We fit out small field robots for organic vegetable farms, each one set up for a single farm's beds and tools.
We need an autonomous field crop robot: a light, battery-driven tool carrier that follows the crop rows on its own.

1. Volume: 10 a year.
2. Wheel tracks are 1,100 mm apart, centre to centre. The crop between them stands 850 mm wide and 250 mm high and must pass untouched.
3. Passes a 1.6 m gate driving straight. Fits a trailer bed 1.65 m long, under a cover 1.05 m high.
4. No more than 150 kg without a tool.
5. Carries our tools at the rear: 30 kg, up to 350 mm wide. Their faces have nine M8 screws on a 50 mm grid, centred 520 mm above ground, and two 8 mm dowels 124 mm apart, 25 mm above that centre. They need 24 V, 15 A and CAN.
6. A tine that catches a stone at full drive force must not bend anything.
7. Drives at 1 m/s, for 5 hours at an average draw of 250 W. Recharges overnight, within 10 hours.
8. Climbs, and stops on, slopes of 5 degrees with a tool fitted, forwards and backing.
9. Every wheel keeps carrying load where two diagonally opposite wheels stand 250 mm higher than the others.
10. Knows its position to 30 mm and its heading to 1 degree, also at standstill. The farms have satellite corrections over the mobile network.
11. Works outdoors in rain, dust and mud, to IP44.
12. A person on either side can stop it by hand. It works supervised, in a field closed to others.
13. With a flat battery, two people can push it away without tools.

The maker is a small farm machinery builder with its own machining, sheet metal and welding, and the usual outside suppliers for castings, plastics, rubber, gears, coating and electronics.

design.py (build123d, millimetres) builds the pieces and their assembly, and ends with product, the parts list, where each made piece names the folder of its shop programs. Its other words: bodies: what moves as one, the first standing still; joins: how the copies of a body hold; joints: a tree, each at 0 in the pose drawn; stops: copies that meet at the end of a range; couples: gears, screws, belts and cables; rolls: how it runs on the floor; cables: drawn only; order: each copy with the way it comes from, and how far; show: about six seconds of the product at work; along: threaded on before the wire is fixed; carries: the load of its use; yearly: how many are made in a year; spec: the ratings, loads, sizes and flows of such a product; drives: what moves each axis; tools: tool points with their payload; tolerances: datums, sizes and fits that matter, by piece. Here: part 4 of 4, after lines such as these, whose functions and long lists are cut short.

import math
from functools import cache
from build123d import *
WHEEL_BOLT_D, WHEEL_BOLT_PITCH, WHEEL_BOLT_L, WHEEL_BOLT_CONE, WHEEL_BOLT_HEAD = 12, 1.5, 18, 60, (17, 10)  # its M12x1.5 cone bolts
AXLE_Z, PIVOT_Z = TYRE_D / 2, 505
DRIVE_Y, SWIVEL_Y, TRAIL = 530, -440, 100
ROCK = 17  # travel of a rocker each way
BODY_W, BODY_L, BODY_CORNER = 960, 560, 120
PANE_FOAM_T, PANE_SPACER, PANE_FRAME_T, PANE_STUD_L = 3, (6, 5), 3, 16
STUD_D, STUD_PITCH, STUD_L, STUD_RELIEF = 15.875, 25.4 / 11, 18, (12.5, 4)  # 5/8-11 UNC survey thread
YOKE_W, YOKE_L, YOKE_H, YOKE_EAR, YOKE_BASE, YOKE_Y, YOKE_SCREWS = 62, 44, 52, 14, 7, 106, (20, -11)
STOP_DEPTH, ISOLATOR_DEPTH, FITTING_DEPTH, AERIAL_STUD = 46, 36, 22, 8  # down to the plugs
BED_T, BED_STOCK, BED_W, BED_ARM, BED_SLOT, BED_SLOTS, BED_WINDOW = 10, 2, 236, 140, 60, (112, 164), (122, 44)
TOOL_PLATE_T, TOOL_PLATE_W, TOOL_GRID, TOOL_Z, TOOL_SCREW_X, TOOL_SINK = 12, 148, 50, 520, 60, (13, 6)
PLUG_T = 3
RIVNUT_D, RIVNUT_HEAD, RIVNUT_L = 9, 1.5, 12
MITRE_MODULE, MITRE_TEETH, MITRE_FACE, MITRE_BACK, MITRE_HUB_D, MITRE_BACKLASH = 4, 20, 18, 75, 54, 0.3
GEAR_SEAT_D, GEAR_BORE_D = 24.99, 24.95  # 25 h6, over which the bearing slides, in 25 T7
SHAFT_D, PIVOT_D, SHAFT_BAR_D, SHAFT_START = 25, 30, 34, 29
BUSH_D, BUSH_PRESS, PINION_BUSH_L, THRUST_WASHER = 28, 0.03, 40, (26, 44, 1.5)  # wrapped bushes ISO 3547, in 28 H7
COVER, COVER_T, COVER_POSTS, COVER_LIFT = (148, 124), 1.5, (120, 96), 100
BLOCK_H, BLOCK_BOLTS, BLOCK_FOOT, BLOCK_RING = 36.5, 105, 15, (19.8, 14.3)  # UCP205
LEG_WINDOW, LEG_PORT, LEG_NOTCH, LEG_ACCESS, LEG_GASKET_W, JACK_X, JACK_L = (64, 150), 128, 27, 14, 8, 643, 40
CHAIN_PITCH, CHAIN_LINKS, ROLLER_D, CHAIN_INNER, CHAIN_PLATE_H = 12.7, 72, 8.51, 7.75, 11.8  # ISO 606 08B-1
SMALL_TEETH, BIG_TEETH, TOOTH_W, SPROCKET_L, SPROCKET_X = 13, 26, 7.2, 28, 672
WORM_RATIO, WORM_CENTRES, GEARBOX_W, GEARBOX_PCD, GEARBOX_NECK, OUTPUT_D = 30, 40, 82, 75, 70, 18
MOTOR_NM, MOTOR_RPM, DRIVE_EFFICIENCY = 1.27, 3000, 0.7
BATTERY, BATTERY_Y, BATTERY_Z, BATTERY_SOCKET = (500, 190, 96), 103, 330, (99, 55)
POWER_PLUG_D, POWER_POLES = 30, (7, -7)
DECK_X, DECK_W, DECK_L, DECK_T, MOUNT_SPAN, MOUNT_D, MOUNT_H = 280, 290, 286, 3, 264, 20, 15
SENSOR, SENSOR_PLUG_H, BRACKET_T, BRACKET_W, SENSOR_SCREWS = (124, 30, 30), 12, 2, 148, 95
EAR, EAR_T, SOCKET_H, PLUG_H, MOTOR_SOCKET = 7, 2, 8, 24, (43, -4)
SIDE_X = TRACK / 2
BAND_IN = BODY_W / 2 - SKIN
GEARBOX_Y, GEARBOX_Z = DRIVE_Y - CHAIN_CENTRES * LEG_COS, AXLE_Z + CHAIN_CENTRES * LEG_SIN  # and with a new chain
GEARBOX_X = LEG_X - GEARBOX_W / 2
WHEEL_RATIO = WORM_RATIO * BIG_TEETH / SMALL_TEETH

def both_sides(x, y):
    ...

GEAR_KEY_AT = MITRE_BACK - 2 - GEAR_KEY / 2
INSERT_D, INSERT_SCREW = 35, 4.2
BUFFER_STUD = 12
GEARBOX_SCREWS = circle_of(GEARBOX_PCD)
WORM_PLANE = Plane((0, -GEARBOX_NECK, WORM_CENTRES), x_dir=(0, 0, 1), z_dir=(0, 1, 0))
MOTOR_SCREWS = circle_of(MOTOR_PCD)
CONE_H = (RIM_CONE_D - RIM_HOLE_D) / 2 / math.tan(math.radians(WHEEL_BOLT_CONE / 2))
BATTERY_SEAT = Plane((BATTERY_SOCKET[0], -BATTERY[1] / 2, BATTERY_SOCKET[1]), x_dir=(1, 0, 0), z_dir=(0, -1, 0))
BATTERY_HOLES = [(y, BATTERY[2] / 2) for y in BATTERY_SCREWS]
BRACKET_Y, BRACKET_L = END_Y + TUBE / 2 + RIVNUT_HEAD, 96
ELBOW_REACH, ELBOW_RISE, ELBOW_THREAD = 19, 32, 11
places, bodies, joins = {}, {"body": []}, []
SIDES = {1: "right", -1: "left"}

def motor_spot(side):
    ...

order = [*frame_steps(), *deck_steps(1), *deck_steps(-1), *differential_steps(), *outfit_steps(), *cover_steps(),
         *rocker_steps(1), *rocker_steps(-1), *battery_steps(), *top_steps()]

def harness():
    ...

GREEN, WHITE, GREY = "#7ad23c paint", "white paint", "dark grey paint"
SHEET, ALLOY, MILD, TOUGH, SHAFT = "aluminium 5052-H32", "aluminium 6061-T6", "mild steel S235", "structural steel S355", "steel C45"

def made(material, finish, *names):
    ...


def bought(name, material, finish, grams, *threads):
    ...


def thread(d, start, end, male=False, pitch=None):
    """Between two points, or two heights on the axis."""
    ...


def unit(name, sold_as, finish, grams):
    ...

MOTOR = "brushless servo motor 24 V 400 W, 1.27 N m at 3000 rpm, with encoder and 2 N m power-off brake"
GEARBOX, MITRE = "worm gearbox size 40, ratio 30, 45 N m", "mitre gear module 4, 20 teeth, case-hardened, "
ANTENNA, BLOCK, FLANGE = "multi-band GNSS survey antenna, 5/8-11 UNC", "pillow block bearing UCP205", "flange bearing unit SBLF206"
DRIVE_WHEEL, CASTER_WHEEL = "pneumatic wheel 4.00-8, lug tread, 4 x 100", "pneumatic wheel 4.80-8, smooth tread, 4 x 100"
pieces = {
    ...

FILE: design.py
    **made(MILD, GREEN, "Right beam", "Left beam", "Right leg", "Left leg", "Leg toe", "Leg plate", "Motor floor", "Front wall", "Bulkhead"),
    **made(TOUGH, GREEN, "Pivot boss", "Swivel sleeve", "Fork crown", "Fork leg", "Fork gusset", "Swivel stem", "Stub axle"),
    **made("alloy steel 42CrMo4", "zinc steel", "Half-shaft"),  # from quenched and tempered bar
    **made(SHAFT, "zinc steel", "Pinion shaft", "Drive axle", "Pivot spacer", "Bearing spacer", "Sprocket spacer"),
    **made(SHAFT, "black paint", "Pivot cap"),
    **made(ALLOY, "aluminium", "Tool plate", "Bearing carrier", "Drive hub", "Caster hub", "Antenna stalk"),
    **made("aluminium 7075-T6", "aluminium", "Stop lever"),
    **made(ALLOY, "black paint", "Antenna foot"),
    **made("PET", "#7ad23c plastic", "Blanking film"),
    **made("acrylic", "#30343a plastic", "Window"),
    **made("foam", "black rubber", "Gasket", "Window gasket", "Post gasket", "Leg gasket"),
    **made("PA12", "#8e8e8c plastic", "Post"),
    **made("PA12", "black plastic", "Camera yoke"),
    **made("FR4", "green", "Safety board"),
    "Motor": bought(MOTOR, ALLOY, "black paint", 2300),
    "Motor rotor": bought(MOTOR, SHAFT, "steel", 700),
    "Worm gearbox": bought(GEARBOX, "aluminium A380", "#9aa3ab paint", 1400,
                           *[thread(6, (s * GEARBOX_W / 2, y, z), (s * (GEARBOX_W / 2 - 12), y, z)) for s in SIDES for y, z in GEARBOX_SCREWS],
                           *[thread(6, WORM_PLANE.from_local_coords((*p, 0)), WORM_PLANE.from_local_coords((*p, 10))) for p in MOTOR_SCREWS]),
    "Gearbox worm": bought(GEARBOX, "case-hardening steel 16MnCr5", "steel", 330),
    "Gearbox output": bought(GEARBOX, SHAFT, "steel", 780, thread(6, SPROCKET_X - GEARBOX_X + SPROCKET_L - 1, SPROCKET_X - GEARBOX_X + SPROCKET_L - 17)),
    "Small sprocket": bought(f"sprocket 08B-1, {SMALL_TEETH} teeth, hardened, bore 18 with keyway", SHAFT, "blackened steel", 230),
    "Big sprocket": bought(f"sprocket 08B-1, {BIG_TEETH} teeth, hardened, bore 25 with keyway", SHAFT, "blackened steel", 750),
    "Chain": bought(f"roller chain 08B-1, 12.7 mm pitch, {CHAIN_LINKS} links", SHAFT, "steel", 630),
    "Mitre gear": bought(MITRE + "bore 25 T7 with keyway", "case-hardening steel 16MnCr5", "steel", 820),
    "Mitre pinion": bought(MITRE + "bore 28 H7", "case-hardening steel 16MnCr5", "steel", 790),
    "Pinion bush": bought("wrapped bronze bush 25 x 28 x 40, PTFE-lined", "phosphor bronze", "bronze", 40),
    "Thrust washer": bought("bronze thrust washer 26 x 44 x 1.5, PTFE-lined", "phosphor bronze", "bronze", 12),
    "Hub bush": bought("wrapped bronze flange bush 25 x 28 x 16.5, PTFE-lined", "phosphor bronze", "bronze", 20),
    "Drive pin": bought("clevis pin ISO 2341 B 10 x 50", SHAFT, "zinc steel", 38),
    "R-clip": {**bought("spring clip for a 10 mm pin, 2 mm wire", "spring steel", "zinc steel", 2), "flexible": True},
    "Block pin": bought("spring pin ISO 8752 4 x 24", "spring steel", "blackened steel", 1.5),
    "Wheel bolt, thread lock": bought("wheel bolt M12x1.5 x 18, 60 degree cone, 8.8", "bolt steel 23MnB4", "zinc steel", 45,
                                      thread(WHEEL_BOLT_D, -CONE_H, -CONE_H - WHEEL_BOLT_L, True, WHEEL_BOLT_PITCH)),
    "Cover post": bought("hexagon spacer M6 x 100, male and female", ALLOY, "aluminium", 23, thread(6, 0, -BED_T, True), thread(6, COVER_LIFT, COVER_LIFT - 15)),
    "Pillow block": bought(BLOCK, "cast iron", "#2f5a8a paint", 640),
    "Pillow block insert": bought(BLOCK, "bearing steel 100Cr6", "steel", 130,
                                  thread(6, *[(d / 2, 0, INSERT_SCREW - BLOCK_RING[0]) for d in (INSERT_D, SHAFT_D)])),
    "Flange bearing": bought(FLANGE, "cast iron", "black paint", 390),
    "Flange bearing insert": bought(FLANGE, "bearing steel 100Cr6", "steel", 140),
    "Drive tyre": bought(DRIVE_WHEEL, "rubber NR", "black rubber", 2200),
    "Drive rim": bought(DRIVE_WHEEL, MILD, "#b4bccb paint", 1500),
    "Caster tyre": bought(CASTER_WHEEL, "rubber NR", "black rubber", 2100),
    "Caster rim": bought(CASTER_WHEEL, MILD, "#b4bccb paint", 1650),
    "Battery": bought("LiFePO4 battery 25.6 V 60 Ah with BMS, thermistor, 100 A protection, internal fuse and touch-safe socket", SHEET, "#22324a paint", 12500,
                      thread(POWER_PLUG_D, BATTERY_SEAT.offset(SOCKET_H).origin, BATTERY_SEAT.origin, pitch=1.5),
                      *[thread(6, (s * BATTERY[0] / 2, y, z), (s * (BATTERY[0] / 2 - 14), y, z)) for s in SIDES for y, z in BATTERY_HOLES]),
    **unit("Motor driver", "servo driver 24 V, 25 A, 50 A peak, CAN, with two STO inputs and safe brake output", "black paint", 380),
    **unit("Contactor", "contactor 100 A with mirror contact, coil 24 V 4 W", "black plastic", 300),
    **unit("Safety relay", "two-channel safety relay 19 to 30 V, 2 W, three force-guided outputs 6 A, cross-short detection, monitored reset", "#e8c21a plastic", 220),
    **unit("Main fuse", "MIDI fuse 80 A in its holder", "#c0281e plastic", 70),
    **unit("Fuse block", "blade fuse block, four ways: 15 A for charging, 7.5 A for the controls, 15 A for the tool, 5 A for precharge", "black plastic", 100),
    **unit("Tool relay", "solid-state relay 24 V 25 A, current-limited, with isolated input and 0.5 s on-delay", "black plastic", 60),
    **unit("Minus bar", "bus bar 100 A, five M6 studs", "black plastic", 90),
    **unit("Converter", "DC/DC converter 24 V to 12 V, 5 A, fused", "aluminium", 160),
    **unit("Computer", "fanless computer 12 V 15 W with CAN", "#4a4f57 paint", 520),
    **unit("Router", "4G router with remote-control radio, 12 V 4 W", "#1e4f9a paint", 150),
    **unit("Receiver", "RTK GNSS receiver for two antennas, USB 5 V", "#d9822b paint", 120),
    **unit("Tilt sensor", "inertial sensor, USB 5 V", "#d9822b paint", 30),
    "Obstacle sensor": bought("stereo depth camera, USB 5 V", ALLOY, "#b4bccb paint", 120,
                              *[thread(3, (x, y, 0), (x, y, 6)) for x, y in both_sides(SENSOR_SCREWS / 2, 0)]),
    "Camera": bought("row camera IP67, USB 5 V", ALLOY, "black paint", 80,
                     *[thread(4, (s * (YOKE_W / 2 - YOKE_EAR), 0, 0), (s * (YOKE_W / 2 - YOKE_EAR - 8), 0, 0)) for s in SIDES]),
    "Aerial": bought("4G stub aerial with knuckle", "ASA", "black plastic", 25, thread(6, 0, -AERIAL_STUD, True)),
    "Antenna base": bought(ANTENNA, "ASA", "#33363c plastic", 260, thread(STUD_D, 0, STUD_L + 2, pitch=STUD_PITCH)),
    "Antenna radome": bought(ANTENNA, "ASA", "white plastic", 90),
    "Stop button": bought("emergency stop button 22 mm, two normally closed contacts, 24 V 3 A", "PA6", "#e23c3c plastic", 70, thread(22, 0, -20, True, 1.5)),
    "Start button": bought("push button 12 mm, 24 V 2 A", "PA6", "#33363c plastic", 12, thread(12, 0, -14, True, 1.5)),
    "Isolator": bought("battery isolator switch 100 A with key and touch-safe socket, IP65 on its flange gasket", "PA6", "#b9bbc4 plastic", 110,
                       thread(POWER_PLUG_D, -ISOLATOR_DEPTH, SOCKET_H - ISOLATOR_DEPTH, pitch=1.5)),
    "Power plug": bought("keyed two-pole plug 100 A, touch-safe, with locking ring", "PA6-GF30", "#d9822b plastic", 80, thread(POWER_PLUG_D, 0, 1 - SOCKET_H, True, 1.5)),
    "Tool socket": bought("keyed tool socket 24 V 15 A with CAN, IP67, with cap", "PA6", "black plastic", 50, thread(25, 0, -14, True, 1.5)),
    "Drain plug": bought("drain plug M12 with labyrinth and sintered filter, IP66", "PA6", "black plastic", 4, thread(12, 0, -10, True, 1.5)),
    "Cable gland M25": bought("cable gland M25 for 11 to 17 mm, IP68", "PA6", "black plastic", 18, thread(25, 0, -8, True, 1.5)),
    "Charge socket": bought("charge socket 29.2 V 10 A, with cap", "PA6", "black plastic", 30, thread(16, 0, -14, True, 1.5)),
    "Vent": bought("membrane vent plug M16", "PA6", "#9a9a9a plastic", 8, thread(16, 0, -12, True, 1.5)),
    "Plug": bought("keyed cable plug M12", "PA6", "black plastic", 12, thread(12, 0, 1 - SOCKET_H, True, 1)),
    "Motor plug": bought("keyed motor plug M23, 30 A, 60 A peak, with brake and encoder pins", "zinc", "nickel", 70, thread(23, 0, 1 - SOCKET_H, True, 1)),
    "Elbow plug": bought("angled bulkhead plug M23, keyed, 30 A, with brake and encoder pins", "zinc", "nickel", 110, thread(25, 0, -ELBOW_THREAD, True, 1.5)),
    "Rocker buffer": bought("polyurethane buffer 25 x 15, 90 Shore A, M6 stud", "TPU", "black rubber", 18, thread(6, 0, -BUFFER_STUD, True)),
    "Deck mount": bought("anti-vibration mount 20 x 15, two M6 studs", "rubber NR", "black rubber", 16, thread(6, 0, -BUFFER_STUD, True),
                         thread(6, MOUNT_H, MOUNT_H + BUFFER_STUD, True)),
    "Lid seal": bought("self-adhesive EPDM foam tape 2 x 10", "foam", "black rubber", 9),
    "Band seal": bought("neutral silicone sealant, from the cartridge", "silicone", "white plastic", 1),
    "Window spacer": bought("spacer sleeve 4.3 x 6 x 5", ALLOY, "aluminium", 0.2),
    "Sealing washer M6": bought("bonded sealing washer M6, self-centring", "stainless steel 316", "stainless", 0.5),
    "Grommet": bought("sealing grommet for a 4 mm cable in an 8 mm hole", "rubber EPDM", "black rubber", 1),
    "Sealing washer M8": bought("bonded sealing washer M8, self-centring", "stainless steel 316", "stainless", 1),
    "Tray seal": bought("self-adhesive EPDM foam tape 2 x 10", "foam", "black rubber", 9),
    "Tube plug": bought("ribbed, threaded tube insert 25 x 25 x 1.5, M6", "PA6-GF30", "black plastic", 14, thread(6, 0, -PLUG_T - 15)),
    "Sleeve cap": bought("push-in dust cap for a 47 bore", "LDPE", "#7ad23c plastic", 6),
    "Rivet nut": bought("blind rivet nut M6, flat head", MILD, "zinc steel", 4, thread(6, RIVNUT_HEAD, -RIVNUT_L)),
    "Panel nut M22": bought("panel nut M22x1.5", "PA6", "black plastic", 3, thread(22, 0, 5, pitch=1.5)),
    "Panel nut M25": bought("panel nut M25x1.5", "PA6", "black plastic", 4, thread(25, 0, 6, pitch=1.5)),
    **{f"End washer M{d}": bought(f"large washer DIN 440 M{d}", MILD, "zinc steel", grams) for d, grams in ((6, 5), (8, 13), (10, 19))},
    **{f"Key {size}": bought(f"parallel key DIN 6885 A {size}", SHAFT, "steel", grams) for size,
       grams in (("6x6x22", 6), ("8x7x25", 10), ("8x7x32", 13), ("8x7x40", 17), ("8x7x63", 27))},
    # All ball bearings are the greased 2RS kind; their seals are not drawn
    **{f"Bearing {size} {ring} ring": {"bought": f"BEARING {size}"} for size in (6205, 6204, 6005) for ring in ("inner", "outer")},
    **{name: {"bought": "ISO7380 " + name.split()[1].strip(","), "finish": "stainless"} for name in places if name.startswith("Screw")},
    **{name: {"bought": size} for name, size in {
        "Tension screw": f"ISO4017 M6x{JACK_L}", "Tension nut": "ISO4032 M6", "Locknut M6": "ISO7040 M6",
        "Block bolt": "ISO4017 M10x30", "Set screw M6x6": "ISO4026 M6x6", "Blanking screw, thread lock": "ISO4026 M8x8",
        "Washer M10": "ISO7089 M10", "Window stud": f"STUD M4x{PANE_STUD_L}", "Locknut M4": "ISO10511 M4",
        "Panel nut M12": "ISO4035 M12x1.5", "Panel nut M16": "ISO4035 M16x1.5", "Clinch nut": "CLINCH M4", "Board standoff": "STANDOFF M3x12",
        "Top standoff": "STANDOFF M5x6", "Insert M4": "INSERT M4x8", "Insert M6": "INSERT M6x8", "Cable gland M12": "GLAND M12"}.items()},
}


def hinge(name, on, at, axis, **more):
    return {"name": name, "type": "hinge", "on": on, "moves": name, "at": list(at), "axis": list(axis), **more}


X, Y, Z = (1, 0, 0), (0, 1, 0), (0, 0, 1)
joints = [hinge(f"{word} pinion", "body", (0, end * (MITRE_BACK - PINION_BUSH_L / 2), PIVOT_Z), Y) for end, word in ((1, "front"), (-1, "rear"))]
couples = [{"follows": "front pinion", "drive": "right rocker", "ratio": -1, "between": ["Mitre pinion-1", "Mitre gear-1"]},
           {"follows": "rear pinion", "drive": "right rocker", "ratio": 1, "between": ["Mitre pinion-2", "Mitre gear-1"]},
           {"follows": "left rocker", "drive": "front pinion", "ratio": 1, "between": ["Mitre gear-2", "Mitre pinion-1"]}]
drives = []
for n, (side, word) in enumerate(SIDES.items(), 1):
    rocker = f"{word} rocker"
    joints += [hinge(rocker, "body", (side * (BAND_IN + 11), 0, PIVOT_Z), X, range=[-ROCK, ROCK], holds_by="load"),  # the ground sets it
               hinge(f"{word} wheel", rocker, (side * SIDE_X, DRIVE_Y, AXLE_Z), X),
               hinge(f"{word} output", rocker, (side * GEARBOX_X, GEARBOX_Y, GEARBOX_Z), X),
               hinge(f"{word} rotor", rocker, motor_spot(side).position, Y),
               hinge(f"{word} caster", rocker, (side * SIDE_X, SWIVEL_Y, PIVOT_Z), Z),
               hinge(f"{word} caster wheel", f"{word} caster", (side * SIDE_X, SWIVEL_Y - TRAIL, AXLE_Z), X)]
    couples += [{"follows": f"{word} output", "drive": f"{word} wheel", "between": [f"Small sprocket-{n}", f"Big sprocket-{n}"], "belt": f"Chain-{n}"},
                {"follows": f"{word} rotor", "drive": f"{word} output", "ratio": WORM_RATIO, "between": [f"Gearbox worm-{n}", f"Gearbox output-{n}"],
                 "unit": True}]
    torque = round(MOTOR_NM * WHEEL_RATIO * DRIVE_EFFICIENCY)  # the peak is the driver's current limit, set to spare the gearbox
    drives.append({"joint": f"{word} wheel", "by": [f"Motor-{n}", f"Motor rotor-{n}"], "rated": torque, "peak": 90, "speed": 6 * MOTOR_RPM / WHEEL_RATIO,
                   "brake": True})

product = {
    "name": "Autonomous field crop robot",
    "yearly": 10,
    "pieces": pieces,
    "bodies": bodies,
    "joins": joins,
    "joints": joints,
    "couples": couples,
    "stops": [{"joint": "right rocker", "at": ROCK, "between": ["Stop lever-1", "Rocker buffer-3"]},
              {"joint": "right rocker", "at": -ROCK, "between": ["Stop lever-1", "Rocker buffer-4"]}],
    "drives": drives,
    "rolls": {"along": [0, 1, 0], "wheels": [["right wheel", "Drive tyre-1"], ["left wheel", "Drive tyre-2"], ["right caster wheel", "Caster tyre-1"],
                                             ["left caster wheel", "Caster tyre-2"]]},
    "tools": [{"on": "Tool plate-1", "at": [0, -BRACKET_Y - TOOL_PLATE_T, TOOL_Z + TOOL_GRID / 2], "payload_kg": 30}],
    "carries": [{"on": ["Tool plate-1"], "newtons": 300}],
    # Rails
    #   25.6 V, 80 A: battery (fused inside) and its plug, main fuse, isolator, contactor, both motor drivers (21 A each, limited to 36 A);
    #     back over the minus bar. 16 and 10 mm2.
    #   25.6 V, 5 A: from the isolator, ahead of the contactor, through a 7.5 A fuse to the safety board, which feeds the converter and the safety relay.
    #   25.6 V, 15 A: from behind the contactor, so that a stop cuts it, through a 15 A fuse and the tool relay to the tool socket; back over the minus bar. 2.5 mm2.
    #     The relay's input lies across the contactor's coil: it switches on after the contactor, so that no tool loads the precharge.
    #   12 V, 5 A: converter to computer and router. 5 V, 0.9 A a port: the computer's USB.
    #   29.2 V, 10 A: charge socket through a 15 A fuse to the main fuse; back over the minus bar.
    # Motors: each driver has one 14 mm hybrid cable (3 x 2.5 mm2 phases, brake, encoder) through the lid's gland and the elbow plug to its motor.
    #   The brakes hang on the drivers' brake outputs, and close when these lose their supply or either STO input.
    #   CAN: computer, left driver, right driver, tool socket, whose cap holds the end resistor.
    # Stop buttons: two contacts each, closed at rest, in series in the safety relay's two channels. One of its outputs feeds the contactor's coil,
    #   the other two the STO inputs of both drivers: either way alone stops the motors and sets the brakes. It resets when the start button
    #   is let go, and only through the contactor's mirror contact, so that a stuck button or a welded contactor bars the next start.
    # Safety board: charges the drivers through 10 ohm and a 5 A fuse (2.6 A at most), and lets the contactor close once they stand over 21 V.
    #   Its six plugs all differ in series or number of poles, so that no two leads can be swapped.
    #   It drops the coil and the feed of the STO outputs when the computer's heartbeat stops (firmware, not part of this design).
    # Sensors: both antennas by coax to the receiver, the aerial by coax to the router; receiver, tilt sensor, row camera and obstacle sensor by USB to the computer.
    # The loom is tied to itself and to the gear cover; ties and lugs are not drawn
    "cables": harness(),
    "tolerances": {"Half-shaft": {"features": [{"at": [-GEAR_SEAT_D / 2, 0, GEAR_KEY_AT], "size": [-0.003, 0.01]}]}},  # 25 h6
    "order": order,
    "show": [{"move": {"roll": 900}, "seconds": 1.2, "steady": True},
             {"move": {"roll": 1350, "right rocker": 8}, "seconds": 0.7, "steady": True},
             {"move": {"roll": 2050, "right rocker": -8}, "seconds": 1.1, "steady": True},
             {"move": {"roll": 2500, "right rocker": 0}, "seconds": 0.9},
             {"move": {"roll": 2250, "right caster": 180, "left caster": -180}, "seconds": 1},
             {"move": {"roll": 1550}, "seconds": 1.2}],
    "spec": {"grams": 120000,
             "volts": 25.6, "watts": 250, "run_hours": 5, "ip": 44, "use": "vehicle, outdoor",
             "loads": [{"joint": "right rocker", "newton_metres": 250},
                       {"on": "Tool plate-1", "newtons": 900, "way": [0, -1, 0], "at": [0, -BODY_L / 2, 0]}],  # the drives' peak pull on a tine
             "mates": [["Tool plate-1", "M8"], ["Drive hub-1", "PCD 100"]]},
}
